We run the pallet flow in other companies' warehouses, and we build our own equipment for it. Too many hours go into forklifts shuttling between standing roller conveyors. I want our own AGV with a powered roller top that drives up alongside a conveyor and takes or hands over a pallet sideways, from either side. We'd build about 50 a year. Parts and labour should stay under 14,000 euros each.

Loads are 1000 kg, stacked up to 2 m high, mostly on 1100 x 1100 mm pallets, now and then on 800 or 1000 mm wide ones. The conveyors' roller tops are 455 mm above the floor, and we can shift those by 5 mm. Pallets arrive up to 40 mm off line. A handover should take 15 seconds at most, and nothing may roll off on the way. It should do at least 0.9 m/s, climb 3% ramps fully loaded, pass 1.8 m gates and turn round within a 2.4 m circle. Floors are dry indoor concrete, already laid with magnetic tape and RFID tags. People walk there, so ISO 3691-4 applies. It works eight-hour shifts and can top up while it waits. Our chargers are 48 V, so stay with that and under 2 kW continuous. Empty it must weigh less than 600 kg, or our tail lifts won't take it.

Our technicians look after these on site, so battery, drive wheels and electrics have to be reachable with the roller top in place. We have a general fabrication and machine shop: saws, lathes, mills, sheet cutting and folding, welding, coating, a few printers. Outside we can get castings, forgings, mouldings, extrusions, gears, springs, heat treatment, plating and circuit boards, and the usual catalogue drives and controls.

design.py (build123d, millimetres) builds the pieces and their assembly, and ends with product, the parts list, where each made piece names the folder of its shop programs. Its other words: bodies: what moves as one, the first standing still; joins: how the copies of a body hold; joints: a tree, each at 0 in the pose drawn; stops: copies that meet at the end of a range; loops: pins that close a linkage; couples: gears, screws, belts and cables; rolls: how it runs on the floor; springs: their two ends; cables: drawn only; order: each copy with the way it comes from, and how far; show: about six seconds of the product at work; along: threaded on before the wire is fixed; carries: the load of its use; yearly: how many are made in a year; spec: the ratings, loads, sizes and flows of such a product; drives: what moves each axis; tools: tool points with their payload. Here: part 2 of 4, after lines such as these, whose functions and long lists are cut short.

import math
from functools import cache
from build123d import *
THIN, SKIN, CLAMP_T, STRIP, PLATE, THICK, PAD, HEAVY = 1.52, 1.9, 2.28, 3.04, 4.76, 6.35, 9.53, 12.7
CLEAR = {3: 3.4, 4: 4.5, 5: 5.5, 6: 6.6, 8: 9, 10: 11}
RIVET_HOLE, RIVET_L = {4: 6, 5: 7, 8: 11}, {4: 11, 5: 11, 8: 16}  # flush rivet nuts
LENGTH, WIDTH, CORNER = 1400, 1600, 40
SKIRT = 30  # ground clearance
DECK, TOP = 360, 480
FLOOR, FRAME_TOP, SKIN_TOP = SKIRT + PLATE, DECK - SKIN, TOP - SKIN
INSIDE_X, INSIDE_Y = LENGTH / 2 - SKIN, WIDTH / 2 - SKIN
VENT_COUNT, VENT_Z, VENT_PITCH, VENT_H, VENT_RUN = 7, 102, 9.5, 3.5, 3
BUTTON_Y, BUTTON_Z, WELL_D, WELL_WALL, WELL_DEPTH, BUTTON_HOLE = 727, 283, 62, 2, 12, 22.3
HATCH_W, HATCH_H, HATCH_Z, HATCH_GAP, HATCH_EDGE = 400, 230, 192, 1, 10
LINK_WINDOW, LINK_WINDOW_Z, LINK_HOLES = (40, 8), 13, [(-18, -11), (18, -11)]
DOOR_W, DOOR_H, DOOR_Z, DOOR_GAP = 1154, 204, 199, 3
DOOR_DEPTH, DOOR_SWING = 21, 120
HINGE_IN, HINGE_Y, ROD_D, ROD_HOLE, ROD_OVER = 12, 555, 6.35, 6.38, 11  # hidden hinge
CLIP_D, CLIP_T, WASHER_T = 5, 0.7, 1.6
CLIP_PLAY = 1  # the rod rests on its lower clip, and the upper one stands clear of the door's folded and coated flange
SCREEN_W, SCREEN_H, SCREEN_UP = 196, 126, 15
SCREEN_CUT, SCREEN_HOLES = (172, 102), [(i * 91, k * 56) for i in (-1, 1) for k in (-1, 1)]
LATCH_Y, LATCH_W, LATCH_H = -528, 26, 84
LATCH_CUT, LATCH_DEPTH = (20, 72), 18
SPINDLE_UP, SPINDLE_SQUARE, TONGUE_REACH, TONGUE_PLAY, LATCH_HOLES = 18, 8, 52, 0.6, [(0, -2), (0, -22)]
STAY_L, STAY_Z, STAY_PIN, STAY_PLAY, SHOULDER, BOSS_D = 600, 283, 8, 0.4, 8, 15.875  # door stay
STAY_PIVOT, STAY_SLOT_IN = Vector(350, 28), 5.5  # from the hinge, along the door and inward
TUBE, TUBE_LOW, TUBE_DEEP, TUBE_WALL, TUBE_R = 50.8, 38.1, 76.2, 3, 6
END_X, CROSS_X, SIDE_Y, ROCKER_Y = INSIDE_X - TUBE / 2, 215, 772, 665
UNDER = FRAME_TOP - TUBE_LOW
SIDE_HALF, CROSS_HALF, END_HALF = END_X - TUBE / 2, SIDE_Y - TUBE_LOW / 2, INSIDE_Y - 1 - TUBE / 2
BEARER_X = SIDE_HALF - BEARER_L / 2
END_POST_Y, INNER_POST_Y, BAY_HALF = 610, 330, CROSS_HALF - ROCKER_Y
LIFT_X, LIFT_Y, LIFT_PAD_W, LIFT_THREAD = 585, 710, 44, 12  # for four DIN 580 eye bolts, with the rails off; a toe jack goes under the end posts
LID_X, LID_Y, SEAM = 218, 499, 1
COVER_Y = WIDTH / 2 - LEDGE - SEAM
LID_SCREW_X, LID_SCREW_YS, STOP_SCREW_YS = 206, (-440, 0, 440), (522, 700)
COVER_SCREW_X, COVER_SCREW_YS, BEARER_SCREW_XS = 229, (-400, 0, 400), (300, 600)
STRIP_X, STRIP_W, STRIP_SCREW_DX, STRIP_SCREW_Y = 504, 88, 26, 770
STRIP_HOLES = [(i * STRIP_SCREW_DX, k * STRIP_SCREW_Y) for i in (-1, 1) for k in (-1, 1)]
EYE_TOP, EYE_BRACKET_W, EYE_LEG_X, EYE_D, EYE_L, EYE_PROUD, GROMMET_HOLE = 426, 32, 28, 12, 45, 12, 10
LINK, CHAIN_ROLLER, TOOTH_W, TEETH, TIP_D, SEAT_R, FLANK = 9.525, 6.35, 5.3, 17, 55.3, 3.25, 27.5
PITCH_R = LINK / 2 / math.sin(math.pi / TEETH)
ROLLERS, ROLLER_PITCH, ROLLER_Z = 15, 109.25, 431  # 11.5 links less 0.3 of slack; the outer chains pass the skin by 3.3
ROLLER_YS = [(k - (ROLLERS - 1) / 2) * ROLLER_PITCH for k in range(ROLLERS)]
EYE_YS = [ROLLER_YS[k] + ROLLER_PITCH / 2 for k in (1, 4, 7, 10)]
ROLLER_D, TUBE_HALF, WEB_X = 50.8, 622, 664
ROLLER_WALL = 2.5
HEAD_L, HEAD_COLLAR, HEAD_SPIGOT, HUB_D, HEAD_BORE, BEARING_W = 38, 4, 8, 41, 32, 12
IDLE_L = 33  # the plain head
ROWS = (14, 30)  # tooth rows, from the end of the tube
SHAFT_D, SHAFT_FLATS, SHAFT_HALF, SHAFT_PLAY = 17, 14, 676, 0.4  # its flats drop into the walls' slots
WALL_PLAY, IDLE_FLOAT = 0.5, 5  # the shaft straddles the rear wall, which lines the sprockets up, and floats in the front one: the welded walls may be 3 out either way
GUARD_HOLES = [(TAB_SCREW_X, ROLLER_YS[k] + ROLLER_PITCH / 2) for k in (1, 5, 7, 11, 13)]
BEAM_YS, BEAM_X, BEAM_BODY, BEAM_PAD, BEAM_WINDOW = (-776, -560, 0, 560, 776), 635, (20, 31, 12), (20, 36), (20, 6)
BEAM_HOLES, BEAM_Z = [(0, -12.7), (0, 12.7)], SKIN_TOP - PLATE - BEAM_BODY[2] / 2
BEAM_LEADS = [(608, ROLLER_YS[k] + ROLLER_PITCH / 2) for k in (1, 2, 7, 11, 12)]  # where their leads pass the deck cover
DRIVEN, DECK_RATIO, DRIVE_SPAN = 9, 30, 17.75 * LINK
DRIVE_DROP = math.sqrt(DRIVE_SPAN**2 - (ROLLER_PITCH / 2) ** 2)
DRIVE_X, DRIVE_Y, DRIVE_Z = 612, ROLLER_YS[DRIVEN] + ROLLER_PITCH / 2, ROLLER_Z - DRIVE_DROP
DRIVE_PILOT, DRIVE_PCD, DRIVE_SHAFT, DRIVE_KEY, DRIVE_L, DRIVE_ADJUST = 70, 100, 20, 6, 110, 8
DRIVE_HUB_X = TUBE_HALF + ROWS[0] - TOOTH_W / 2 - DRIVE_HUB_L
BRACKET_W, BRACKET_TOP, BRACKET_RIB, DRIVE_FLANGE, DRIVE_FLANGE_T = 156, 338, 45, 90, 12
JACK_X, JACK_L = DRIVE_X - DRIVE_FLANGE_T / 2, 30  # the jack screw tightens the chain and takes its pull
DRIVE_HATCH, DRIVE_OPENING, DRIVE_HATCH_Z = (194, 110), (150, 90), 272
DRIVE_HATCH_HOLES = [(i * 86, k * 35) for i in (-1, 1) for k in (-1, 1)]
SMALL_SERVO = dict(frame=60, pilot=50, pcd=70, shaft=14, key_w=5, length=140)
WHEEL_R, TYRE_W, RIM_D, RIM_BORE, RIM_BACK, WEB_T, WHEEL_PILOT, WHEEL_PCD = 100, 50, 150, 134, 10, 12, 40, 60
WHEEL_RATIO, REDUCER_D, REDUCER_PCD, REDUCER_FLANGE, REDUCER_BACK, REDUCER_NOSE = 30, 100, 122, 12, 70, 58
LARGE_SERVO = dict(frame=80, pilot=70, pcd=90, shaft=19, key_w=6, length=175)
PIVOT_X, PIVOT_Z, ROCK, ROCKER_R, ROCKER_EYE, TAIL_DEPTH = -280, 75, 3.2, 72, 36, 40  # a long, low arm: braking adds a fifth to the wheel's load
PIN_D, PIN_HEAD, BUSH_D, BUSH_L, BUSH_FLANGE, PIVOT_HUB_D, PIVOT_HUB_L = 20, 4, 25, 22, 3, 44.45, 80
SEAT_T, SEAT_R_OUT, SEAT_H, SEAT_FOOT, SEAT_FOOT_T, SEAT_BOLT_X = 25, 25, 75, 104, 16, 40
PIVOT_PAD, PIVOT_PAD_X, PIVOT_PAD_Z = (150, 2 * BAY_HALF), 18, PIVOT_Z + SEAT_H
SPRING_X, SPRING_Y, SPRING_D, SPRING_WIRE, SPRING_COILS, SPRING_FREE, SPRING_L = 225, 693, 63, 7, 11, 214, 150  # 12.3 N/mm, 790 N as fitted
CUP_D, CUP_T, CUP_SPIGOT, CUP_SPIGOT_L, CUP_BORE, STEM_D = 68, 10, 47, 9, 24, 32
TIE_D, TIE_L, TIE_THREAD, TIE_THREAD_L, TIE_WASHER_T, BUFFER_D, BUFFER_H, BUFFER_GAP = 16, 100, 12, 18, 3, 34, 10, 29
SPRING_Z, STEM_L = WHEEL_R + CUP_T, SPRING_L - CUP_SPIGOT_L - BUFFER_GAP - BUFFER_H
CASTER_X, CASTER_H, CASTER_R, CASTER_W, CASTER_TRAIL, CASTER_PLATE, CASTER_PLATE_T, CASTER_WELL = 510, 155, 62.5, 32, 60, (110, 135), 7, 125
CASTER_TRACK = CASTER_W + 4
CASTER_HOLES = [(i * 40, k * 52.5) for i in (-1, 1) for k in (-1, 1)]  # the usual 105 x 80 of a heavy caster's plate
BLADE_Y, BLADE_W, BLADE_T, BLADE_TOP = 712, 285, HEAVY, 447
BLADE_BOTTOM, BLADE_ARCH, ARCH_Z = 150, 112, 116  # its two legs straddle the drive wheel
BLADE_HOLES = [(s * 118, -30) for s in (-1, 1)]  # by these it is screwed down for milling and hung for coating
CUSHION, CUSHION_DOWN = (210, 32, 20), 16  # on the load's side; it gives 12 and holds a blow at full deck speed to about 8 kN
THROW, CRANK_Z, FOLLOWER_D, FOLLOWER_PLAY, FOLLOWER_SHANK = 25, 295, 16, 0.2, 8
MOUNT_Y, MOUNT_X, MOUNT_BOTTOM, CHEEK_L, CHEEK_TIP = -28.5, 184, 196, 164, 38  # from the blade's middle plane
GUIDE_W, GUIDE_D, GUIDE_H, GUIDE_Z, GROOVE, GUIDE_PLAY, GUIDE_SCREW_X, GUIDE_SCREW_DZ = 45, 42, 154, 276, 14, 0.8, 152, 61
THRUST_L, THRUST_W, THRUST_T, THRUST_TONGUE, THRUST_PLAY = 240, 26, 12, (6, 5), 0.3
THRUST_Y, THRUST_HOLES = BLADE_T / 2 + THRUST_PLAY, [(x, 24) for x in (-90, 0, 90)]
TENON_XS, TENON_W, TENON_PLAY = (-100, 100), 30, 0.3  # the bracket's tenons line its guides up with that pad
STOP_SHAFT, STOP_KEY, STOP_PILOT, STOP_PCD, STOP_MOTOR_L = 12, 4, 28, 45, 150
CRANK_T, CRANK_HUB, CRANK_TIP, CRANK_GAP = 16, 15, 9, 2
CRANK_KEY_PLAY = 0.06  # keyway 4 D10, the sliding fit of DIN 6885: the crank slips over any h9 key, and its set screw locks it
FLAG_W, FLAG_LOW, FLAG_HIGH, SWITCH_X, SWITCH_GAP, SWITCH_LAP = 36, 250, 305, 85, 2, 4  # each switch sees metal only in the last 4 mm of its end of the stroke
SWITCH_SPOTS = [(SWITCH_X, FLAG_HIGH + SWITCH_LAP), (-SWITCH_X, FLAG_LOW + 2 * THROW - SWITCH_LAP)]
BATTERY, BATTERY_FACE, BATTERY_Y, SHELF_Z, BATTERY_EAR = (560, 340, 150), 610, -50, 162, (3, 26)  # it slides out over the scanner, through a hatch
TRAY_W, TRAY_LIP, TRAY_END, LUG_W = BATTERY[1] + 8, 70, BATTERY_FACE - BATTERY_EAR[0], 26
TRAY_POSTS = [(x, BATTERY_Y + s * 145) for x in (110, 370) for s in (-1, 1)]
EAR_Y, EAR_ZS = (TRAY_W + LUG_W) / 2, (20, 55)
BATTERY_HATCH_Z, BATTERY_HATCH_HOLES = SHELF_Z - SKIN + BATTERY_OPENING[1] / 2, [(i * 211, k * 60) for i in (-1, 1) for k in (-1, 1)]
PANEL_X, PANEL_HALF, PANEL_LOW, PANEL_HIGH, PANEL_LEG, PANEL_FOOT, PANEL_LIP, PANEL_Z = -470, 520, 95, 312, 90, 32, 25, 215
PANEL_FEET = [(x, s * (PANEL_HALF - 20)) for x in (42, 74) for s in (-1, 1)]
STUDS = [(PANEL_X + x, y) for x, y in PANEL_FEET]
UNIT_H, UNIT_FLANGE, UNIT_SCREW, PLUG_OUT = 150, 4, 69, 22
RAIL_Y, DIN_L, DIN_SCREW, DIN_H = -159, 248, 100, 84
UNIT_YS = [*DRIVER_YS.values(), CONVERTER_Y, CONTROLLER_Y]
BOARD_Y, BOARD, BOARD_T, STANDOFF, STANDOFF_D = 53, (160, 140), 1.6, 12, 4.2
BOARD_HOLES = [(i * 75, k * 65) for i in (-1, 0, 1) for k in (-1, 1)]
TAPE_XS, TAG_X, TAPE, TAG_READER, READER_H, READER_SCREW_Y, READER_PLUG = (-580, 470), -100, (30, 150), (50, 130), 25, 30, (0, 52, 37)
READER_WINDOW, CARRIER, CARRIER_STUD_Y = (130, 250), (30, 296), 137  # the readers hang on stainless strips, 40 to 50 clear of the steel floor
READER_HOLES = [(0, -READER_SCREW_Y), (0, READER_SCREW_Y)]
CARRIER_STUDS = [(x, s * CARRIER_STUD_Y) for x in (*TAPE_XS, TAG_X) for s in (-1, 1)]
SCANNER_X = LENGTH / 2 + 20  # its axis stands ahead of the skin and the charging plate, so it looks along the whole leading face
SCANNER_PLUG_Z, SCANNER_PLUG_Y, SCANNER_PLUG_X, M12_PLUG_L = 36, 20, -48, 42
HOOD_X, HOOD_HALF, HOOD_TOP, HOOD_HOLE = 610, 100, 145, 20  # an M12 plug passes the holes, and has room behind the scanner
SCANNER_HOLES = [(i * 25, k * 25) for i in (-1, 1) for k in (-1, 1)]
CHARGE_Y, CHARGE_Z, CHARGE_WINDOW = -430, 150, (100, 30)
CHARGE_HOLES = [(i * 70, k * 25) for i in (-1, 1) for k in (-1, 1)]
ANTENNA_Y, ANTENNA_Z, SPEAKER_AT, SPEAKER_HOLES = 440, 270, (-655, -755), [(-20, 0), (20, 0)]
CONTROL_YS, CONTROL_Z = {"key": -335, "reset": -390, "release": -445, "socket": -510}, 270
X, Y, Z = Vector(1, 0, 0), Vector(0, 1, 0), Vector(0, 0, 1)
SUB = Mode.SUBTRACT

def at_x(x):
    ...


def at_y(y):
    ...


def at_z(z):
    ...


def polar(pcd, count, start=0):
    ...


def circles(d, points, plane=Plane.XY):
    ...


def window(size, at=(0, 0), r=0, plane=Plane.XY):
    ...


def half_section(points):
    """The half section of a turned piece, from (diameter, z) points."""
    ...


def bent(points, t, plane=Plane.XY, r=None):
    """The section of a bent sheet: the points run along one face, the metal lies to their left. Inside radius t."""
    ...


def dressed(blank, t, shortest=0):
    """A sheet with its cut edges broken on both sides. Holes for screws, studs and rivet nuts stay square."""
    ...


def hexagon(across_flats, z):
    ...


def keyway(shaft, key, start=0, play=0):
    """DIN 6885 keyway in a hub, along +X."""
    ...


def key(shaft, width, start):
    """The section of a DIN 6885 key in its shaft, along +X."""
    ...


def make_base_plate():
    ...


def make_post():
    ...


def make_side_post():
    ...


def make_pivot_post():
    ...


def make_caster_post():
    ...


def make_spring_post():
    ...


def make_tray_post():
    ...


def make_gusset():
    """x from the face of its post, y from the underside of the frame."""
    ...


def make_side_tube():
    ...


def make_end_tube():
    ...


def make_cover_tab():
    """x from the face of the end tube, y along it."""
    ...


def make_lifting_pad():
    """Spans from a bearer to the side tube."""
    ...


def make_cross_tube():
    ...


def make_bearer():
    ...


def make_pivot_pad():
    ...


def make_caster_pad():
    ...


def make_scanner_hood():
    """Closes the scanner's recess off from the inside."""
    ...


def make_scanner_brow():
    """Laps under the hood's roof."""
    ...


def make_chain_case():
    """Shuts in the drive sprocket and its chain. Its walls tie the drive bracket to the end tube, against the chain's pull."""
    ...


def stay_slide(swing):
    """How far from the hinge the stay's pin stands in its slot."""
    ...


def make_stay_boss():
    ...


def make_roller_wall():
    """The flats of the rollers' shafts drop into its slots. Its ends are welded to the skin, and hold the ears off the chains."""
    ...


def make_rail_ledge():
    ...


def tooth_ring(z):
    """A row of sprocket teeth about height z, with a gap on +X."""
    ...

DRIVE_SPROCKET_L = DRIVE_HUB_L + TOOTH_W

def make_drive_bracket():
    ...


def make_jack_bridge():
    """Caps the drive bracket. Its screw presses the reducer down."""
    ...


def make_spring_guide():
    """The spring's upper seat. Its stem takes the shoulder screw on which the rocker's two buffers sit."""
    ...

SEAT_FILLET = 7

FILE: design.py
def make_pivot_seat():
    foot, neck = SEAT_FOOT / 2, SEAT_H - SEAT_FOOT_T
    with BuildPart() as seat:
        with BuildSketch() as outline:
            with BuildLine():
                Polyline((SEAT_R_OUT, 0), (SEAT_R_OUT, neck), (foot, neck), (foot, SEAT_H), (-foot, SEAT_H), (-foot, neck), (-SEAT_R_OUT, neck), (-SEAT_R_OUT, 0))
                ThreePointArc((-SEAT_R_OUT, 0), (0, -SEAT_R_OUT), (SEAT_R_OUT, 0))
            make_face()
            fillet([outline.vertices().sort_by_distance((s * SEAT_R_OUT, neck))[0] for s in (-1, 1)], SEAT_FILLET)
            Circle(PIN_D / 2, mode=SUB)
        extrude(amount=SEAT_T / 2, both=True)
        chamfer([e for e in seat.edges().filter_by(GeomType.CIRCLE) if abs(e.radius - PIN_D / 2) < 0.01], 0.5)
        extrude(circles(CLEAR[10], [(-SEAT_BOLT_X, 0), (SEAT_BOLT_X, 0)], at_y(SEAT_H)), SEAT_FOOT_T, mode=SUB)
        extrude(circles(8, [(0, 0)], Plane.XZ), SEAT_R_OUT, mode=SUB)
    return seat.part


RIM_FRONT = TYRE_W - RIM_BACK
HUB_OUTSIDE = [(RIM_D - 2, RIM_FRONT), (RIM_D, RIM_FRONT - 2), (RIM_D, -RIM_BACK)]
HUB_FRONT = [(RIM_BORE, RIM_FRONT), (RIM_BORE, WEB_T), (WHEEL_PILOT, WEB_T)]
HUB_BACK = [(RIM_BORE, -RIM_BACK), (RIM_BORE, 0), (WHEEL_PILOT + 1, 0), (WHEEL_PILOT, 0.5)]


def make_wheel_hub():
    with BuildPart() as hub:
        revolve(half_section(HUB_OUTSIDE + HUB_BACK + HUB_FRONT[::-1]), Axis.Z)
        extrude(circles(CLEAR[8], polar(WHEEL_PCD, 6)), WEB_T, mode=SUB)
    return hub.part


# ---------------------------------------------------------------- load stops: y from the blade's middle plane, outward

STOP_SCREWS = [(s * LID_SCREW_X, y - BLADE_Y) for s in (-1, 1) for y in STOP_SCREW_YS]
GUIDE_HOLES = [(s * GUIDE_SCREW_X, GUIDE_Z + k * GUIDE_SCREW_DZ) for s in (-1, 1) for k in (-1, 1)]
FOLLOWER_SLOT = 2 * THROW + 4


def stop_plate_blank():
    """The outer edge of its slot backs the thrust pad."""
    depth, inner, outer = COVER_Y - LID_Y - SEAM, -BLADE_T / 2 - 2.5, THRUST_Y + THRUST_TONGUE[0]
    with BuildPart() as plate:
        extrude(window((2 * LID_X, depth), (0, COVER_Y - BLADE_Y - depth / 2), 2), PLATE)
        extrude(window((BLADE_W + 6, outer - inner), (0, (inner + outer) / 2), 4), PLATE, mode=SUB)
        for x in TENON_XS:
            extrude(window((TENON_W + 2 * TENON_PLAY, PLATE + TENON_PLAY), (x, MOUNT_Y - PLATE / 2)), PLATE, mode=SUB)
        extrude(circles(CLEAR[8], STOP_SCREWS), PLATE, mode=SUB)
        extrude(circles(5, THRUST_HOLES), PLATE, mode=SUB)
    return plate.part


def make_stop_plate():
    return dressed(stop_plate_blank(), PLATE)


def make_thrust_pad():
    """Hangs under the stop plate; its tongue stands in the slot, between the blade and the steel."""
    width, height = THRUST_TONGUE
    with BuildPart() as pad:
        extrude(window((THRUST_L, THRUST_W), (0, THRUST_Y + THRUST_W / 2)), -THRUST_T)
        extrude(window((THRUST_L, width), (0, THRUST_Y + width / 2)), height)
        extrude(circles(CLEAR[5], THRUST_HOLES), -THRUST_T, mode=SUB)
    return pad.part


def make_stop_bracket():
    tail, knee = MOUNT_Y - CHEEK_L, MOUNT_Y - 35
    with BuildPart() as bracket:
        plan = bent([(MOUNT_X, tail), (MOUNT_X, MOUNT_Y), (-MOUNT_X, MOUNT_Y), (-MOUNT_X, tail)], PLATE, at_z(MOUNT_BOTTOM))
        extrude(plan, FRAME_TOP - MOUNT_BOTTOM, dir=Z)
        with BuildSketch(Plane.YZ):
            Polygon((tail, MOUNT_BOTTOM), (knee, MOUNT_BOTTOM), (tail, FRAME_TOP - CHEEK_TIP), align=None)
        extrude(amount=MOUNT_X, both=True, mode=SUB)
        for x in TENON_XS:  # plug welded and ground flush
            extrude(window((TENON_W, PLATE), (x, MOUNT_Y - PLATE / 2), plane=at_z(FRAME_TOP)), PLATE)
        motor = [(x, CRANK_Z + z) for x, z in polar(STOP_PCD, 4, 45)]
        for d, points in ((STOP_PILOT + 0.3, [(0, CRANK_Z)]), (CLEAR[5], motor), (CLEAR[8], GUIDE_HOLES), (EYE_D, SWITCH_SPOTS)):
            extrude(circles(d, points, at_y(MOUNT_Y)), PLATE, mode=SUB)
    return bracket.part


def make_stop_blade():
    with BuildPart() as blade:
        with BuildSketch():
            with Locations((0, (BLADE_TOP + BLADE_BOTTOM) / 2 - CRANK_Z)):
                RectangleRounded(BLADE_W, BLADE_TOP - BLADE_BOTTOM, 3)
            with Locations((0, ARCH_Z - CRANK_Z)):
                Circle(BLADE_ARCH, mode=SUB)
            with Locations((0, -THROW)):
                SlotCenterToCenter(FOLLOWER_SLOT, FOLLOWER_D + FOLLOWER_PLAY, mode=SUB)
            with Locations(*[(x, (FLAG_LOW + FLAG_HIGH) / 2 - CRANK_Z) for x, _ in SWITCH_SPOTS]):  # windows for the switches
                RectangleRounded(FLAG_W, FLAG_HIGH - FLAG_LOW, 6, mode=SUB)
        extrude(amount=BLADE_T / 2, both=True)
        extrude(circles(CLEAR[6], BLADE_HOLES), BLADE_T, both=True, mode=SUB)
    return blade.part


GUIDE_INNER = BLADE_W / 2 + GUIDE_PLAY / 2 - GROOVE


def make_blade_guide():
    """x from the grooved face, y from the blade's middle plane."""
    with BuildPart() as guide:
        with BuildSketch():
            with Locations((GUIDE_W / 2, MOUNT_Y + GUIDE_D / 2)):
                Rectangle(GUIDE_W, GUIDE_D)
            Rectangle(2 * GROOVE, BLADE_T + GUIDE_PLAY, mode=SUB)
        extrude(amount=GUIDE_H / 2, both=True)
        holes = [(GUIDE_SCREW_X - GUIDE_INNER, k * GUIDE_SCREW_DZ) for k in (-1, 1)]
        extrude(circles(CLEAR[8], holes, Plane.XZ), GUIDE_D, both=True, mode=SUB)
    return guide.part


def make_guide_keeper():
    """Backs the guide's lip, and spreads its bolts' force over the acetal."""
    with BuildPart() as keeper:
        extrude(window((GUIDE_W, GUIDE_H), (GUIDE_W / 2, 0), 3), PAD)
        extrude(circles(CLEAR[8], [(GUIDE_SCREW_X - GUIDE_INNER, k * GUIDE_SCREW_DZ) for k in (-1, 1)]), PAD, mode=SUB)
    return keeper.part


CRANK_SLANT = math.acos((CRANK_HUB - CRANK_TIP) / THROW)
CRANK_FLANK = [(-CRANK_HUB * math.cos(CRANK_SLANT), CRANK_HUB * math.sin(CRANK_SLANT)), (-THROW - CRANK_TIP * math.cos(CRANK_SLANT), CRANK_TIP * math.sin(CRANK_SLANT))]


def make_stop_crank():
    (x0, y0), (x1, y1) = CRANK_FLANK
    with BuildPart() as crank:
        with BuildSketch():
            with BuildLine():
                ThreePointArc((x0, -y0), (CRANK_HUB, 0), (x0, y0))
                Line((x0, y0), (x1, y1))
                ThreePointArc((x1, y1), (-THROW - CRANK_TIP, 0), (x1, -y1))
                Line((x1, -y1), (x0, -y0))
            make_face()
            Circle(STOP_SHAFT / 2, mode=SUB)
        extrude(amount=-CRANK_T)
        chamfer([e for e in crank.edges().filter_by(GeomType.CIRCLE) if abs(e.radius - STOP_SHAFT / 2) < 0.01], 0.5)
        extrude(keyway(STOP_SHAFT, STOP_KEY, play=CRANK_KEY_PLAY), -CRANK_T, mode=SUB)
        extrude(circles(6, [(-THROW, 0)]), -CRANK_T, mode=SUB)  # 6 H7 for the plain shank of the CF6 follower, M6 behind it
        extrude(circles(4, [(0, -CRANK_T / 2)], Plane.YZ), CRANK_HUB, mode=SUB)
    return crank.part


# ---------------------------------------------------------------- electrics


def make_reader_carrier():
    """Non-magnetic. The nuts on its two studs set the reader's height."""
    with BuildPart() as carrier:
        extrude(window(CARRIER, r=4), STRIP)
        extrude(circles(CLEAR[6], [(0, -CARRIER_STUD_Y), (0, CARRIER_STUD_Y)]), STRIP, mode=SUB)
        extrude(circles(CLEAR[4], READER_HOLES), STRIP, mode=SUB)
        extrude(circles(16, [READER_PLUG[:2]]), STRIP, mode=SUB)
    return carrier.part


UNIT_SCREWS = [(y, PANEL_Z + k * UNIT_SCREW) for y in UNIT_YS for k in (-1, 1)]
DIN_SCREWS = [(RAIL_Y + k * DIN_SCREW, PANEL_Z) for k in (-1, 1)]
STANDOFF_SPOTS = [(BOARD_Y - u, PANEL_Z + v) for u, v in BOARD_HOLES]


def make_electrical_plate():
    relief = 8
    with BuildPart() as plate:
        plan = bent([(PANEL_LEG, PANEL_HALF), (0, PANEL_HALF), (0, -PANEL_HALF), (PANEL_LEG, -PANEL_HALF)], SKIN, at_z(PANEL_LOW))
        extrude(plan, PANEL_HIGH - PANEL_LOW, dir=Z)
        leg = [(PANEL_HALF - PANEL_FOOT, FLOOR), (PANEL_HALF, FLOOR), (PANEL_HALF, PANEL_LOW + 1)]
        for points in (leg, [(-y, z) for y, z in leg[::-1]]):  # the cables pass under the plate, between its legs
            extrude(bent(points, SKIN, at_x(relief)), PANEL_LEG - relief, dir=X)
        lips = [(PANEL_LIP, PANEL_HIGH + 2 * SKIN), (0, PANEL_HIGH + 2 * SKIN), (0, PANEL_LOW - 2 * SKIN), (PANEL_LIP, PANEL_LOW - 2 * SKIN)]
        extrude(bent(lips, SKIN, Plane.XZ), PANEL_HALF - relief, both=True)
        extrude(circles(CLEAR[6], PANEL_FEET, at_z(FLOOR)), SKIN, mode=SUB)
        extrude(circles(RIVET_HOLE[4], UNIT_SCREWS + DIN_SCREWS, Plane.YZ), SKIN, mode=SUB)
        extrude(circles(STANDOFF_D, STANDOFF_SPOTS, Plane.YZ), SKIN, mode=SUB)
    return plate.part


def make_interface_board():
    with BuildPart() as board:
        extrude(window(BOARD), BOARD_T)
        extrude(circles(3.2, BOARD_HOLES), BOARD_T, mode=SUB)
    return board.part


# ---------------------------------------------------------------- bought parts


def turned(points):
    with BuildPart() as part:
        revolve(half_section(points), Axis.Z)
    return part.part


def ring(outer, inner, start, end):
    return turned([(inner, start), (outer, start), (outer, end), (inner, end)])


def shank(d, length):
    return [(d, 0), (d, 0.1 * d - length), (0.8 * d, -length), (0, -length)]


@cache
def cap_screw(d, length):
    head, key = {3: (5.5, 2.5), 4: (7, 3), 5: (8.5, 4), 6: (10, 5), 8: (13, 6), 10: (16, 8)}[d]
    with BuildPart() as screw:
        revolve(half_section([(0, d), (0.9 * head, d), (head, 0.9 * d), (head, 0), *shank(d, length)]), Axis.Z)
        extrude(hexagon(key, d), -0.55 * d, mode=SUB)
    return screw.part


@cache
def button_screw(d, length):
    head, height, key = {3: (5.7, 1.65, 2), 4: (7.6, 2.2, 2.5), 5: (9.5, 2.75, 3), 8: (14, 4.4, 5)}[d]
    with BuildPart() as screw:
        revolve(half_section([(0, height), (0.42 * head, height), (0.9 * head, 0.4 * height), (head, 0.15 * height), (head, 0), *shank(d, length)]), Axis.Z)
        extrude(hexagon(key, height), -0.65 * height, mode=SUB)
    return screw.part


@cache
def set_screw(d, length):
    with BuildPart() as screw:
        revolve(half_section([(0, 0), *shank(d, length)]), Axis.Z)
        extrude(hexagon(d / 2, 0), -0.45 * d, mode=SUB)
    return screw.part


def hex_bolt(d, length):
    across_flats, height = {6: (10, 4)}[d]
    with BuildPart() as bolt:
        revolve(half_section([(0, 0), *shank(d, length)]), Axis.Z)
        extrude(hexagon(across_flats, 0), height)
    return bolt.part


def nut(d, across_flats, height):
    with BuildPart() as part:
        extrude(hexagon(across_flats, 0), height)
        Hole(d / 2)
    return part.part


def make_e_clip():
    with BuildPart() as clip:
        with BuildSketch():
            Circle(5.5)
            Circle(CLIP_D / 2, mode=SUB)
            with Locations((-5, 0)):
                Rectangle(10, 4.1, mode=SUB)
        extrude(amount=CLIP_T)
    return clip.part


def lock_nut(d, across_flats, body, height):
    with BuildPart() as part:
        extrude(hexagon(across_flats, 0), body)
        extrude(circles(across_flats - 0.6, [(0, 0)]), height)
        Hole(d / 2)
    return part.part


def stud(d, length):
    return turned([(0, 0), (d, 0), (d, length - 0.1 * d), (0.8 * d, length), (0, length)])


RIVET_GRIP = 3.5


@cache
def rivet_nut(d):
    # its flush head and the bulge that setting raises are left off
    return turned([(d + 0.3, 0), (RIVET_HOLE[d], 0), (RIVET_HOLE[d], -RIVET_L[d]), (d, -RIVET_L[d]), (d, -RIVET_GRIP), (d + 0.3, -RIVET_GRIP)])


def shoulder_screw(d, length, thread_d, thread_l, head, height, key):
    """ISO 7379."""
    with BuildPart() as screw:
        revolve(half_section([(0, height), (head, height), (head, 0), (d, 0), (d, -length), *[(across, z - length) for across, z in shank(thread_d, thread_l)]]), Axis.Z)
        extrude(hexagon(key, height), -0.6 * height, mode=SUB)
    return screw.part


def roller_head(way, length):
    """The half section of a head with its sealed 6003 bearing, which is drawn as a plain bore"""
    spigot, bore, seat = ROLLER_D - 2 * ROLLER_WALL, SHAFT_D + 0.1, length - BEARING_W
    outside = [(spigot, -HEAD_SPIGOT), (spigot, 0), (ROLLER_D, 0), (ROLLER_D, HEAD_COLLAR), (HUB_D, HEAD_COLLAR), (HUB_D, length)]
    inside = [(bore, length), (bore, seat), (HEAD_BORE, seat), (HEAD_BORE, -HEAD_SPIGOT)]
    return half_section([(d, way * z) for d, z in outside + inside])


def make_roller_tube():
    with BuildPart() as tube:
        with BuildSketch():
            Circle(ROLLER_D / 2)
            Circle(ROLLER_D / 2 - ROLLER_WALL, mode=SUB)
        extrude(amount=TUBE_HALF, both=True)
        revolve(Pos(0, 0, -TUBE_HALF) * roller_head(-1, IDLE_L), Axis.Z)  # the idle head
    return tube.part


def make_sprocket_head():
    taper, narrow = 4, 1  # the teeth narrow toward their tips
    with BuildPart() as head:
        revolve(roller_head(1, HEAD_L), Axis.Z)
        for row in ROWS:
            extrude(tooth_ring(row), TOOTH_W / 2, both=True)
            for side in (-1, 1):
                flank = row + side * TOOTH_W / 2
                revolve(half_section([(TIP_D - taper, flank), (TIP_D + taper, flank), (TIP_D + taper, flank - side * 2 * narrow)]), Axis.Z, mode=SUB)
    return head.part


def make_roller_shaft():
    """Its flats are two slots at the sprocket's end, on +Z, and run out at the idle end."""
    seal, slot = 2.9, (WEB_X - WALL_PLAY, WEB_X + PLATE + WALL_PLAY)

    def half(head):
        cap = TUBE_HALF + head + 0.1
        return [(SHAFT_D, cap), (HEAD_BORE, cap), (HEAD_BORE, cap + seal), (SHAFT_D, cap + seal), (SHAFT_D, SHAFT_HALF - 0.5), (SHAFT_D - 1, SHAFT_HALF), (0, SHAFT_HALF)]

    with BuildPart() as shaft:
        revolve(half_section([(d, -z) for d, z in half(IDLE_L)[::-1]] + half(HEAD_L)), Axis.Z)
        for start, end in (slot, (-SHAFT_HALF, IDLE_FLOAT - WEB_X)):
            with BuildSketch(at_z(start)):
                with GridLocations(0, SHAFT_FLATS + SHAFT_D, 1, 2):
                    Rectangle(SHAFT_D, SHAFT_D)
            extrude(amount=end - start, mode=SUB)
    return shaft.part


def chain_pins(centres):
    """The pins of a chain that runs clockwise round equal sprockets, the first on top of the first sprocket."""
    centres, pins, run, step = [Vector(c) for c in centres], [], 0, 360 / TEETH
    for a, b, c in zip(centres, centres[1:] + centres[:1], centres[2:] + centres[:2]):
        way, links = (b - a).normalized(), round(4 * (b - a).length / LINK) / 4
        out, wrap = Z.cross(way) * PITCH_R, way.get_angle(c - b) / step
        while len(pins) < run + links + wrap - 1e-6:
            along = len(pins) - run
            pins.append(a + out + (b - a) * (along / links) if along <= links else b + out.rotate(Axis.Z, (links - along) * step))
        run += links + wrap
    return pins


def chain(centres):
    # the links are drawn as one loop without slack
    inner, plate, plate_h, pin_d, overall = 5.72, 1.3, 8.2, 3.3, 13.2
    pins = chain_pins(centres)
    links = [Location((a + b) / 2, (0, 0, math.degrees(math.atan2((b - a).Y, (b - a).X)))) for a, b in zip(pins, pins[1:] + pins[:1])]
    with BuildPart() as loop:
        extrude(circles(CHAIN_ROLLER, pins), inner / 2, both=True)
        extrude(circles(pin_d, pins), overall / 2, both=True)
        for layer in (0, 1):
            for side in (-1, 1):
                with BuildSketch(at_z(side * (inner / 2 + layer * plate))):
                    with Locations(*links[layer::2]):
                        SlotCenterToCenter(LINK, plate_h - 0.4 * layer)
                extrude(amount=side * plate)
    return loop.part


DRIVE_LOOP = [(0, 0), (ROLLER_PITCH, 0), (ROLLER_PITCH / 2, -DRIVE_DROP)]


def make_roller_chain():
    return chain(DRIVE_LOOP[:2])


def make_drive_chain():
    return chain(DRIVE_LOOP)


MOTOR_PLUGS = (0.3, 0.62, 0.88)  # power, brake and encoder sockets, as shares of the length


def servo_case(frame, pilot, pcd, shaft, key_w, length):
    """Servo motor with its brake and encoder. The flange lies on z = 0, the sockets face +X."""
    holes = polar(pcd, 4, 45)
    with BuildPart() as case:
        extrude(window((frame, frame), r=5), -length)
        extrude(circles(pilot - 0.04, [(0, 0)]), 3)
        extrude(circles(CLEAR[5], holes), -8, mode=SUB)
        with BuildSketch(at_z(-8)):
            with Locations(*[(x * 1.15, y * 1.15) for x, y in holes]):
                RectangleRounded(0.34 * frame, 0.34 * frame, 5)
        extrude(amount=-length, mode=SUB)
        for share in MOTOR_PLUGS:
            extrude(circles(16, [(0, -share * length)], at_x(frame / 2)), 14)
        room = [(0, 3), (shaft + 0.1, 3), (shaft + 0.1, -20), (frame / 2 + 1, -20), (frame / 2 + 1, -0.6 * length), (shaft + 0.1, -0.6 * length), (shaft + 0.1, 9 - length), (0, 9 - length)]
        revolve(half_section(room), Axis.Z, mode=SUB)
    return case.part


def servo_rotor(frame, pilot, pcd, shaft, key_w, length):
    back = 0.1 - 0.6 * length
    with BuildPart() as rotor:
        revolve(half_section([(0, 32), (shaft - 1, 32), (shaft, 31.5), (shaft, -20.1), (frame / 2, -20.1), (frame / 2, back), (shaft, back), (shaft, 10 - length), (0, 10 - length)]), Axis.Z)
        extrude(key(shaft, key_w, 8), 22)
    return rotor.part


def reducer_room(back, pilot):
    """The inside of a planetary reducer, from the motor's flange to the gear chamber."""
    return [(60, back + 45), (36.1, back + 45), (36.1, back + 40), (44.2, back + 40), (44.2, back + 34), (36.1, back + 34), (36.1, back + 4), (pilot, back + 4), (pilot, back)]


def reducer_input(servo):
    """Keyed coupling and sun pinion; the motor's flange lies on z = 0."""
    shaft = servo["shaft"]
    with BuildPart() as sun:
        revolve(half_section([(shaft, 6), (36, 6), (36, 34.1), (44, 34.1), (44, 39.9), (14, 39.9), (14, 66), (0, 66), (0, 32), (shaft, 32)]), Axis.Z)
        extrude(keyway(shaft, servo["key_w"], 6), 26, mode=SUB)
    return sun.part


def make_wheel_reducer():
    back, nose = -REDUCER_BACK, REDUCER_NOSE - 8
    outside = [(REDUCER_D - 2, back), (REDUCER_D - 0.04, back + 1), (REDUCER_D - 0.04, 0), (140, 0), (140, REDUCER_FLANGE), (100, REDUCER_FLANGE), (100, nose)]
    inside = [(80.1, nose), (80.1, nose - 6), (90, nose - 6), (90, 20), (80, 20), (80, back + 45), *reducer_room(back, LARGE_SERVO["pilot"])[1:]]
    with BuildPart() as housing:
        revolve(half_section(outside + inside), Axis.Z)
        extrude(circles(CLEAR[8], polar(REDUCER_PCD, 8, 22.5)), REDUCER_FLANGE, mode=SUB)
        extrude(circles(5, polar(LARGE_SERVO["pcd"], 4, 45), at_z(back)), 12, mode=SUB)
    return housing.part


def make_wheel_reducer_output():
    face, back, pilot = REDUCER_NOSE, 48 - REDUCER_BACK, WHEEL_PILOT - 0.04
    with BuildPart() as carrier:
        revolve(half_section([(0, back + 20), (14.2, back + 20), (14.2, back), (78, back), (78, 20.1), (89.9, 20.1), (89.9, face - 14.1), (80, face - 14.1), (80, face), (pilot, face), (pilot, face + 6), (0, face + 6)]), Axis.Z)
        extrude(circles(8, polar(WHEEL_PCD, 6), at_z(face)), -16, mode=SUB)
    return carrier.part


def make_deck_reducer():
    back = -DRIVE_L
    outside = [(80, back), (80, 0), (DRIVE_PILOT, 0), (DRIVE_PILOT, 3)]
    inside = [(25.1, 3), (25.1, -20), (60, -20), *reducer_room(back, SMALL_SERVO["pilot"])]
    with BuildPart() as housing:
        revolve(half_section(outside + inside), Axis.Z)
        with BuildSketch():
            RectangleRounded(DRIVE_FLANGE, DRIVE_FLANGE, 8)
            Circle(39, mode=SUB)
        extrude(amount=-DRIVE_FLANGE_T)
        extrude(circles(6, polar(DRIVE_PCD, 4, 45)), -DRIVE_FLANGE_T, mode=SUB)
        extrude(circles(5, polar(SMALL_SERVO["pcd"], 4, 45), at_z(back)), 12, mode=SUB)
    return housing.part


def make_deck_reducer_output():
    shoulder, back, d = DRIVE_HUB_X - DRIVE_X, 48 - DRIVE_L, DRIVE_SHAFT - 0.03
    end = shoulder + DRIVE_SPROCKET_L + 3
    with BuildPart() as carrier:
        revolve(half_section([(0, back + 20), (14.2, back + 20), (14.2, back), (59.9, back), (59.9, -20.1), (25, -20.1), (25, shoulder), (d, shoulder), (d, end - 1), (d - 2, end), (0, end)]), Axis.Z)
        extrude(key(DRIVE_SHAFT, DRIVE_KEY, shoulder + 1), DRIVE_SPROCKET_L - 1)
    return carrier.part


STOP_SHAFT_L = PLATE - MOUNT_Y - BLADE_T / 2 - CRANK_GAP


def make_stop_motor():
    with BuildPart() as case:
        revolve(half_section([(15.1, 3), (STOP_PILOT, 3), (STOP_PILOT, 0), (52, 0), (52, -65), (50, -65), (50, 3 - STOP_MOTOR_L), (44, -STOP_MOTOR_L), (0, -STOP_MOTOR_L), (0, -30), (30, -30), (30, -15), (15.1, -15)]), Axis.Z)
        extrude(circles(5, polar(STOP_PCD, 4, 45)), -9, mode=SUB)
    return case.part

def make_stop_motor_shaft():
    shoulder, d = STOP_SHAFT_L - CRANK_T, STOP_SHAFT - 0.03
    with BuildPart() as shaft:
        revolve(half_section([(0, -29.9), (29.9, -29.9), (29.9, -15.1), (15, -15.1), (15, shoulder), (d, shoulder), (d, STOP_SHAFT_L - 0.8), (d - 1.6, STOP_SHAFT_L), (0, STOP_SHAFT_L)]), Axis.Z)
        extrude(key(STOP_SHAFT, STOP_KEY, shoulder + 1), CRANK_T - 3)
    return shaft.part


def make_cam_follower():
    # stud and rolling ring are drawn as one
    with BuildPart() as follower:
        revolve(half_section([(0, 12), (FOLLOWER_D - 1, 12), (FOLLOWER_D, 11.5), (FOLLOWER_D, 1), (11, 1), (11, 0), *shank(6, 16)]), Axis.Z)
        extrude(hexagon(3, 12), -4, mode=SUB)
    return follower.part


def make_tyre():
    band = RIM_D - 0.2  # pressed on the rim
    with BuildPart() as tyre:
        revolve(half_section([(band, -RIM_BACK), (2 * WHEEL_R, -RIM_BACK), (2 * WHEEL_R, RIM_FRONT), (band, RIM_FRONT)]), Axis.Z)
        fillet(tyre.edges().filter_by(GeomType.CIRCLE).group_by(SortBy.RADIUS)[-1], 5)
    return tyre.part


def make_buffer():
    return ring(BUFFER_D, TIE_D - 0.3, 0, BUFFER_H)


def make_blade_cushion():
    with BuildPart() as cushion:
        extrude(window(CUSHION[:2], (0, BLADE_TOP - CUSHION_DOWN - CUSHION[1] / 2 - CRANK_Z), plane=at_z(BLADE_T / 2)), CUSHION[2])
        chamfer(cushion.edges().filter_by(Axis.X).group_by(Axis.Z)[-1], 3)
    return cushion.part


AXLE_DROP = CASTER_R - CASTER_H


def make_caster_plate():
    with BuildPart() as plate:
        extrude(window(CASTER_PLATE, r=12), -CASTER_PLATE_T)
        extrude(circles(CLEAR[10], CASTER_HOLES), -CASTER_PLATE_T, mode=SUB)
        revolve(half_section([(0, -CASTER_PLATE_T), (90, -CASTER_PLATE_T), (90, -14), (20, -14), (20, -28), (32, -28), (32, -32), (0, -32)]), Axis.Z)
    return plate.part


def make_caster_fork():
    inner, outer = CASTER_TRACK, CASTER_TRACK + 6
    with BuildPart() as fork:
        revolve(half_section([(20.1, -14.05), (100, -14.05), (100, -27.9), (20.1, -27.9)]), Axis.Z)
        for side in (-1, 1):
            with BuildSketch(at_y(side * inner)):
                Polygon((-26, -22), (CASTER_TRAIL - 12, AXLE_DROP - 9), (CASTER_TRAIL + 15, AXLE_DROP), (26, -22), align=None)
                with Locations((CASTER_TRAIL, AXLE_DROP)):
                    Circle(16)
            extrude(amount=outer - inner, dir=Y * side)
            extrude(circles(20, [(CASTER_TRAIL, AXLE_DROP)], at_y(side * outer)), 5, dir=Y * side)
        extrude(circles(15, [(CASTER_TRAIL, AXLE_DROP)], Plane.XZ), inner, both=True)
    return fork.part


def make_caster_wheel():
    side = CASTER_W / 2
    half = [(2 * CASTER_R, side - 3), (2 * CASTER_R - 6, side), (95, side), (90, 8), (50, 8), (46, side + 1.8), (15.1, side + 1.8)]
    return turned([(d, -z) for d, z in half[::-1]] + half)


def make_touchscreen():
    (w, h), bezel = SCREEN_CUT, 7
    with BuildPart() as case:
        extrude(window((SCREEN_W - 4, SCREEN_H - 4), r=4), bezel)
        chamfer(case.edges().group_by(Axis.Z)[-1], 2)
        with BuildSketch():  # corner guards
            with GridLocations(SCREEN_W - 26, SCREEN_H - 26, 2, 2):
                RectangleRounded(26, 26, 5)
        extrude(amount=bezel + 1)
        extrude(window((w - 1, h - 1), r=3), -32)
        extrude(window(GLASS, plane=at_z(bezel - 2)), 3, mode=SUB)
        extrude(circles(4, SCREEN_HOLES), 6, mode=SUB)
        extrude(window((30, 14), (-50, -30), 2, at_z(-32)), -8)
    return case.part


GLASS = (160, 92)


def make_screen_glass():
    with BuildPart() as glass:
        extrude(window(GLASS, plane=at_z(5)), 1.5)
    return glass.part


TONGUE_Z = -DOOR_DEPTH - STRIP - TONGUE_PLAY


def make_latch_housing():
    with BuildPart() as housing:
        extrude(window((LATCH_W, LATCH_H), r=2), 3)
        extrude(window((LATCH_CUT[0] - 0.4, LATCH_CUT[1] - 0.4), r=1.5), -LATCH_DEPTH)
        with BuildSketch(at_z(3)):  # the seam round the flush lever and its push button
            RectangleRounded(19, 76, 2)
            with Locations((0, 10)):
                RectangleRounded(17, 54, 1, mode=SUB)
            with Locations((0, -28)):
                RectangleRounded(17, 18, 1, mode=SUB)
        extrude(amount=-1.5, mode=SUB)
        with Locations((0, SPINDLE_UP, 3)):
            CounterBoreHole(6.05, 7.05, 8)
        extrude(circles(4, LATCH_HOLES, at_z(-LATCH_DEPTH)), 9, mode=SUB)
    return housing.part


def make_latch_spindle():
    back = -LATCH_DEPTH - 0.1
    with BuildPart() as spindle:
        revolve(half_section([(0, 3.5), (14, 3.5), (14, -4.95), (12, -4.95), (12, back), (14, back), (14, TONGUE_Z), (0, TONGUE_Z)]), Axis.Z)
        extrude(window((SPINDLE_SQUARE, SPINDLE_SQUARE), plane=at_z(TONGUE_Z)), 0.2 - PLATE)
        extrude(window((1.5, 7), plane=at_z(3.5)), -4, mode=SUB)
        extrude(circles(5, [(0, 0)], at_z(TONGUE_Z - PLATE)), 12, mode=SUB)
    return spindle.part


BUTTON_BACK = 46


def make_stop_button():
    # the contact block is drawn as a plain barrel
    head, flutes = 40, 20
    with BuildPart() as button:
        revolve(half_section([(0, 25), (24, 24.5), (38, 22), (head, 19), (head, 14), (24, 12), (24, 8), (30, 8), (30, 0), (22, 0), (22, -14), (19, -14), (19, -BUTTON_BACK), (0, -BUTTON_BACK)]), Axis.Z)
        extrude(circles(4, polar(head + 2, flutes), at_z(12)), 13, mode=SUB)  # the grip by which it is twisted free
    return button.part


def panel_device(head, paddle=None):
    """A 22 mm panel device: the (diameter, z) points of its head, and the length and height of its key or knob."""
    with BuildPart() as device:
        revolve(half_section([*head, (30, 4), (30, 0), (22, 0), (22, -14), (19, -14), (19, -BUTTON_BACK), (0, -BUTTON_BACK)]), Axis.Z)
        if paddle:
            extrude(window((4, paddle[0]), r=1), paddle[1])
    return device.part


def make_antenna():
    return turned([(0, 14), (36, 13), (46, 8), (48, 0), (22, 0), (22, -14), (9, -14), (9, -24), (0, -24)])


def make_barrel_sensor():
    return turned([(0, 0), (EYE_D - 1, 0), (EYE_D, -0.5), (EYE_D, 9 - EYE_L), (9, 9 - EYE_L), (9, -EYE_L), (0, -EYE_L)])


def make_beam_sensor():
    """It lies under its pad, and looks toward -X."""
    length, width, height = BEAM_BODY
    with BuildPart() as sensor:
        extrude(window((length, width), r=2), -height)
        extrude(window((14, 5), (0, -height / 2), 2, at_x(-length / 2)), 0.5, mode=SUB)
        extrude(circles(3.2, BEAM_HOLES), -height, mode=SUB)
    return sensor.part


def grommet(sheet, hole=GROMMET_HOLE):
    return turned([(5, -2), (hole - 1, -2), (hole + 1, 0), (hole, 0), (hole, sheet), (hole + 4, sheet), (hole + 4, sheet + 1.5), (5, sheet + 1.5)])


def make_optical_link():
    with BuildPart() as link:
        extrude(window((50, 50), r=3), -20)
        extrude(window((36, 6), (0, LINK_WINDOW_Z), 2.9), 1)
        extrude(circles(4, LINK_HOLES), -9, mode=SUB)
        extrude(circles(10, [(0, -12)], at_y(-25)), 8)
    return link.part


def floor_reader(size):
    with BuildPart() as reader:
        extrude(window(size, r=3), READER_H)
        extrude(circles(4, READER_HOLES, at_z(READER_H)), -9, mode=SUB)
        extrude(circles(12, [READER_PLUG[:2]]), READER_PLUG[2])
    return reader.part


def make_scanner():
    with BuildPart() as scanner:
        extrude(window((80, 80), r=8), 50)
        revolve(half_section([(0, 50), (58, 50), (70, 85), (72, 85), (72, 95), (0, 95)]), Axis.Z)
        extrude(circles(5, SCANNER_HOLES), 10, mode=SUB)
        extrude(circles(12, [(s * SCANNER_PLUG_Y, SCANNER_PLUG_Z) for s in (-1, 1)], at_x(SCANNER_PLUG_X)), 8)
    return scanner.part


def make_scanner_plug():
    """M12, IEC 61076-2-101; its ring screws over the socket."""
    return turned([(12, -7), (15, -7), (15, 8), (13, 8), (13, 28), (8, M12_PLUG_L), (0, M12_PLUG_L), (0, 0), (12, 0)])


def make_speaker():
    middle = VENT_Z + (VENT_COUNT - 1) * VENT_PITCH / 2 - FLOOR
    with BuildPart() as speaker:
        extrude(window((56, 24), r=3), 12)
        extrude(window((30, 12)), middle)
        extrude(circles(70, [(0, middle)], Plane.XZ), 16, both=True)
        extrude(circles(60, [(0, middle)], at_y(-16)), -5, mode=SUB)
        extrude(circles(5, SPEAKER_HOLES), 10, mode=SUB)
    return speaker.part


CHARGE_POLE = 32


def make_charging_plate():
    with BuildPart() as plate:
        extrude(window((160, 70), r=6), 12)
        extrude(window((CHARGE_WINDOW[0] - 2, CHARGE_WINDOW[1] - 2), r=4), -8)
        for x in (-CHARGE_POLE, CHARGE_POLE):
            extrude(window((50, 36), (x, 0), plane=at_z(8)), 4, mode=SUB)
        extrude(circles(8, [(-CHARGE_POLE, 0), (CHARGE_POLE, 0)]), 12, both=True, mode=SUB)
        extrude(circles(5, CHARGE_HOLES), 9, mode=SUB)
    return plate.part


def make_charging_contact():
    with BuildPart() as contact:
        extrude(window((50, 36), plane=at_z(8)), 4)
        extrude(circles(8, [(0, 0)], at_z(8)), -28)
        extrude(hexagon(13, -8), -6)
    return contact.part


BATTERY_PLUG = 18
BATTERY_SOCKETS = {"plus": (-100, 128), "minus": (-60, 104), "charge plus": (-20, 80), "charge minus": (20, 56), "hand charge": (60, 30), "data": (100, 128)}


def make_battery():
    """The origin is the middle of the lower edge of its face, which carries handles, ears and keyed sockets."""
    length, width, height = BATTERY
    with BuildPart() as battery:
        extrude(window((width, height), (0, height / 2), 4, Plane.YZ), -length)
        extrude(window((width + 2 * BATTERY_EAR[1], TRAY_LIP - 5), (0, (TRAY_LIP + 5) / 2), 3, Plane.YZ), -BATTERY_EAR[0])
        extrude(circles(CLEAR[6], [(s * EAR_Y, z) for s in (-1, 1) for z in EAR_ZS], Plane.YZ), -BATTERY_EAR[0], mode=SUB)
        extrude(circles(22, list(BATTERY_SOCKETS.values()), Plane.YZ), BATTERY_PLUG)
        for y in (-145, 145):  # handles
            extrude(bent([(0, 25), (35, 25), (35, height - 25), (0, height - 25)], 6, at_y(y)), 6, both=True)
    return battery.part


def control_unit(width, depth, low, high):
    """A flange-mounted unit with finned lid and a row of plugs along its bottom and its top."""
    body = UNIT_H - 26
    with BuildPart() as unit:
        extrude(window((width, UNIT_H), r=3), UNIT_FLANGE)
        extrude(window((width, body), r=3), depth)
        with BuildSketch(at_z(depth)):
            with GridLocations(12, 0, int(width / 12) - 1, 1):
                Rectangle(6, body - 30)
        extrude(amount=-4, mode=SUB)
        for edge, plugs in ((-1, low), (1, high)):
            with Locations(*[(s * u, edge * (UNIT_H + body) / 4, PLUG_OUT) for u in plugs for s in (-1, 1)]):
                Box(12, (UNIT_H - body) / 2, 14)
        extrude(circles(CLEAR[4], [(0, -UNIT_SCREW), (0, UNIT_SCREW)]), UNIT_FLANGE, mode=SUB)
    return unit.part


def make_servo_driver():
    return control_unit(100, 38, (20, 38), (20, 38))


def make_converter():
    return control_unit(100, 62, (12, 26, 40), (12, 26, 40))


def make_controller():
    return control_unit(140, 52, (12, 25, 38, 51, 64), (25, 50))


def make_mounting_rail():
    """TS35 x 7.5, EN 60715."""
    half = [(13.5, 0), (13.5, 6.5), (17.5, 6.5), (17.5, 7.5), (12.5, 7.5), (12.5, 1)]
    with BuildPart() as rail:
        with BuildSketch(Plane.YZ):
            Polygon(*half, *[(-y, z) for y, z in half[::-1]], align=None)
        extrude(amount=DIN_L / 2, both=True)
        extrude(circles(CLEAR[4], [(-DIN_SCREW, 0), (DIN_SCREW, 0)]), 1, mode=SUB)
    return rail.part


def rail_unit(width, depth, nose):
    """A unit that clips on the TS35 rail."""
    half = [(18.5, 3), (16.9, 6), (16.9, 6.5), (17.5, 6.5), (17.5, 7.5)]
    with BuildPart() as unit:
        extrude(window((width, DIN_H), plane=at_z(3)), depth - 3)
        extrude(window((width, 45), plane=at_z(depth)), nose)
        with BuildSketch(Plane.YZ):
            Polygon(*half, *[(-y, z) for y, z in half[::-1]], align=None)
        extrude(amount=width, both=True, mode=SUB)
    return unit.part


# ---------------------------------------------------------------- places


def place(point, z=Z, x=None):
    return Plane(point, x_dir=x, z_dir=z).location


def both(places):
    """Each place at the front or left (turned half round), then as drawn at the rear or right."""
    return [Rot(0, 0, turn) * p for turn in (180, 0) for p in places]


def on(frames, points, z=0, flip=False):
    """The points of each frame at height z; flipped, a screw there drives toward +z."""
    return [frame * Pos(x, y, z) * Rot(180 * flip, 0, 0) for frame in frames for x, y in points]


def on_panel(y, z=PANEL_Z, out=0):
    return place((PANEL_X - out, y, z), -X, -Y)


SIDES = {"left": -1, "right": 1}
ORIGIN, HERE = [Location()], [(0, 0)]
SPEAKER = Pos(*SPEAKER_AT, FLOOR) * Rot(0, 0, -45)
DOOR = place((-LENGTH / 2, 0, DOOR_Z), -X, -Y)
SCREEN, LATCH = DOOR * Pos(0, SCREEN_UP), DOOR * Pos(-LATCH_Y, 0)
SPINDLE, HINGE = LATCH * Pos(0, SPINDLE_UP), Pos(HINGE_IN - LENGTH / 2, HINGE_Y, DOOR_Z)
ROD = HINGE * Pos(0, 0, -CLIP_PLAY / 2)
HATCHES = both([place((0, INSIDE_Y, HATCH_Z), Y, -X)])
WELLS = both([place((INSIDE_X, s * BUTTON_Y, BUTTON_Z), X, Y) for s in (-1, 1)])
DRIVE_DOOR, BATTERY_DOOR = place((LENGTH / 2, DRIVE_Y, DRIVE_HATCH_Z), X, Y), place((LENGTH / 2, BATTERY_Y, BATTERY_HATCH_Z), X, Y)
CONTROLS = {name: place((LENGTH / 2, y, CONTROL_Z), X, Y) for name, y in CONTROL_YS.items()}
STAY_RAIL = place((HINGE.position.X, HINGE_Y, STAY_Z), Z, -Y)
STAY_ENDS = [(STAY_RAIL * Pos(p)).position for p in (STAY_PIVOT, (stay_slide(0), STAY_SLOT_IN))]
CHARGER, ANTENNA = place((LENGTH / 2, CHARGE_Y, CHARGE_Z), X, Y), place((LENGTH / 2, ANTENNA_Y, ANTENNA_Z), X, Y)
STRIPS, STOPS = both([Pos(STRIP_X, 0, DECK)]), both([Pos(0, BLADE_Y, 0)])
STOP_MOTORS = [stop * place((0, MOUNT_Y - PLATE, CRANK_Z), Y, Z) for stop in STOPS]
SWITCHES = [stop * place((x, MOUNT_Y, z), Y, X) for stop in STOPS for x, z in SWITCH_SPOTS]
SWITCH_REACH = -MOUNT_Y - BLADE_T / 2 - SWITCH_GAP
EYES = on(STRIPS, [(0, y) for y in EYE_YS], EYE_TOP - DECK)
FRONT = Rot(0, 0, 180)
BEAMS, BEAM_GROMMETS = on([FRONT], [(BEAM_X, y) for y in BEAM_YS], SKIN_TOP - PLATE), on([FRONT], BEAM_LEADS, FRAME_TOP)
STOP_NUTS = on(STOPS, STOP_SCREWS, FRAME_TOP)
GUIDES = [stop * Pos(0, 0, GUIDE_Z) * Rot(0, turn, 0) * Pos(GUIDE_INNER, 0) for stop in STOPS for turn in (180, 0)]
GUIDE_SCREWS = [stop * place((x, MOUNT_Y, z), Y, X) for stop in STOPS for x, z in GUIDE_HOLES]
AXLES = [place((0, s * (ROCKER_Y + HEAVY / 2), WHEEL_R), Y * s, Z) for s in SIDES.values()]
PIVOTS = [place((PIVOT_X, s * ROCKER_Y, PIVOT_Z), Y * s, X * -s) for s in SIDES.values()]
PIVOT_PADS = [Pos(PIVOT_X, s * ROCKER_Y, PIVOT_PAD_Z) for s in SIDES.values()]
CASTERS = [Pos(end * CASTER_X, s * ROCKER_Y, CASTER_H) * Rot(0, 0, 180) for end in (-1, 1) for s in SIDES.values()]
CASTER_WHEELS = [caster * place((CASTER_TRAIL, s * CASTER_TRACK / 2, AXLE_DROP), Y, X) for caster in CASTERS for s in (-1, 1)]
SPRINGS = [Pos(SPRING_X, s * SPRING_Y, SPRING_Z) for s in SIDES.values()]
STEM_ENDS = on(SPRINGS, HERE, SPRING_L - STEM_L)
BLADES = [stop * place((0, 0, CRANK_Z), -Y, X) for stop in STOPS]
ROLLS = [place((0, y, ROLLER_Z), X, Z * (-1) ** (k - DRIVEN)) for k, y in enumerate(ROLLER_YS)]
LOOPS = [k for k in range(ROLLERS - 1) if k != DRIVEN]
DRIVE = place((DRIVE_X, DRIVE_Y, DRIVE_Z), X, Z)
DRIVE_GAP = min((p - Vector(DRIVE_LOOP[2]) for p in chain_pins(DRIVE_LOOP)), key=lambda v: v.length)
DRIVE_OUT = place(DRIVE.position, X, (0, DRIVE_GAP.X, DRIVE_GAP.Y))
DRIVE_HUB = DRIVE_OUT * Pos(0, 0, DRIVE_HUB_X - DRIVE_X)
DECK_MOTOR, WHEEL_MOTORS = DRIVE * Pos(0, 0, -DRIVE_L), on(AXLES, HERE, -REDUCER_BACK)
READERS, SCANNER, PACK = [Pos(x, 0, SKIRT) for x in (*TAPE_XS, TAG_X)], Pos(SCANNER_X, 0, FLOOR), Pos(BATTERY_FACE, BATTERY_Y, SHELF_Z)
SCANNER_PLUGS = [SCANNER * place((SCANNER_PLUG_X, s * SCANNER_PLUG_Y, SCANNER_PLUG_Z), -X, Y) for s in (-1, 1)]
LUGS = [place((TRAY_END, BATTERY_Y + s * EAR_Y, SHELF_Z), X, Y) for s in (-1, 1)]
BAY_POSTS = [Pos(-CROSS_X, s * (ROCKER_Y - BAY_HALF - TUBE / 2), FLOOR) for s in SIDES.values()]
GUSSETS = [place((end * CASTER_X, s * (ROCKER_Y + TUBE / 2), UNDER), X * s, Y * s) for end in (-1, 1) for s in SIDES.values()]
GUSSETS += [place((end * (CASTER_X - TUBE / 2), s * ROCKER_Y, UNDER), Y * end, X * -end) for end in (-1, 1) for s in SIDES.values()]  # lengthwise, under the bearers
LIFT_PADS = [place((end * LIFT_X, s * LIFT_Y, FRAME_TOP), Z, X * s) for end in (-1, 1) for s in SIDES.values()]
LID_HOLES = [(LID_SCREW_X, y) for y in LID_SCREW_YS]
NUT_SEATS = {  # the rivet nuts in each tube, and in the rear skin
    piece: on([Rot(0, 0, 180 * k)], points, FRAME_TOP)
    for k in (1, 2)
    for piece, points in (
        (f"Side tube-{k}", [(s * STRIP_X + x, y) for s in (-1, 1) for x, y in STRIP_HOLES if y > 0]),
        (f"Cross tube-{k}", LID_HOLES + [(COVER_SCREW_X, y) for y in COVER_SCREW_YS]),
        (f"Bearer-{2 * k - 1}", [(x, -ROCKER_Y) for x in BEARER_SCREW_XS]),
        (f"Bearer-{2 * k}", [(x, ROCKER_Y) for x in BEARER_SCREW_XS]),
    )
} | {"Rear skin-1": on([DRIVE_DOOR], DRIVE_HATCH_HOLES) + on([BATTERY_DOOR], BATTERY_HATCH_HOLES)}


def loop_place(k):
    return place((TUBE_HALF + ROWS[(k - DRIVEN) % 2], ROLLER_YS[k], ROLLER_Z), X * (-1) ** (k - DRIVEN), Y)


def copies(piece, places):
    return [p * piece for p in places]


if __name__ == "__main__":
    assembly = Compound(children=[
        Pos(0, 0, SKIRT) * make_base_plate(),  # Base plate-1
        *copies(make_post(), both([Pos(x, s * y, FLOOR) for x, y in ((END_X, END_POST_Y), (CROSS_X, INNER_POST_Y)) for s in (-1, 1)]) + BAY_POSTS),  # Post
        *copies(make_side_post(), both([Pos(s * CROSS_X, SIDE_Y, FLOOR) for s in (-1, 1)])),  # Side post
        *copies(make_side_tube(), both([Pos(0, SIDE_Y, FRAME_TOP - TUBE_DEEP / 2)])),  # Side tube
        *copies(make_end_tube(), both([Pos(END_X, 0, FRAME_TOP - TUBE_LOW / 2)])),  # End tube
        *copies(make_cross_tube(), both([Pos(CROSS_X, 0, FRAME_TOP - TUBE_LOW / 2)])),  # Cross tube
        *copies(make_bearer(), both([Pos(BEARER_X, s * ROCKER_Y, FRAME_TOP - TUBE_LOW / 2) for s in (-1, 1)])),  # Bearer
        *copies(make_pivot_post(), on(PIVOT_PADS, [(-CROSS_X - PIVOT_X, 0)], PAD)),  # Pivot post
        *copies(make_pivot_pad(), PIVOT_PADS),  # Pivot pad
        *copies(make_caster_post(), on(CASTERS, HERE, PAD)),  # Caster post
        *copies(make_caster_pad(), CASTERS),  # Caster pad
        *copies(make_gusset(), GUSSETS),  # Gusset
        *copies(make_spring_post(), on(SPRINGS, HERE, SPRING_L + CUP_T)),  # Spring post
        *copies(make_spring_guide(), on(SPRINGS, HERE, SPRING_L, True)),  # Spring guide
        *copies(make_lifting_pad(), LIFT_PADS),  # Lifting pad
        *copies(make_cover_tab(), both([Pos(SIDE_HALF, y, FRAME_TOP) for _, y in GUARD_HOLES])),  # Cover tab
        *copies(stud(6, 16), on(ORIGIN, STUDS, SKIRT)),  # Stud
        *copies(stud(6, 40), on(ORIGIN, CARRIER_STUDS, SKIRT)),  # Carrier stud
        Pos(DRIVE_X, DRIVE_Y, FLOOR) * make_drive_bracket(),  # Drive bracket-1
        Pos(JACK_X, DRIVE_Y, BRACKET_TOP) * make_jack_bridge(),  # Jack bridge-1
        Pos(0, DRIVE_Y, 0) * make_chain_case(),  # Chain case-1
        Pos(0, 0, HOOD_TOP) * make_scanner_hood(),  # Scanner hood-1
        Pos(0, 0, HOOD_TOP - SKIN) * make_scanner_brow(),  # Scanner brow-1
        *copies(grommet(SKIN, HOOD_HOLE), [place((HOOD_X, s * SCANNER_PLUG_Y, FLOOR + SCANNER_PLUG_Z), X, Y) for s in (-1, 1)]),  # Hood grommet
        *copies(make_roller_wall(), both([place((WEB_X, 0, FRAME_TOP), X, Y)])),  # Roller wall
        *copies(make_rail_ledge(), both([Pos(INSIDE_X, 0, SKIN_TOP)])),  # Rail ledge
        Pos(STAY_ENDS[0] + Z * SHOULDER) * make_stay_boss(),  # Stay boss-1
        *copies(make_tray_post(), on(ORIGIN, TRAY_POSTS, FLOOR)),  # Tray post
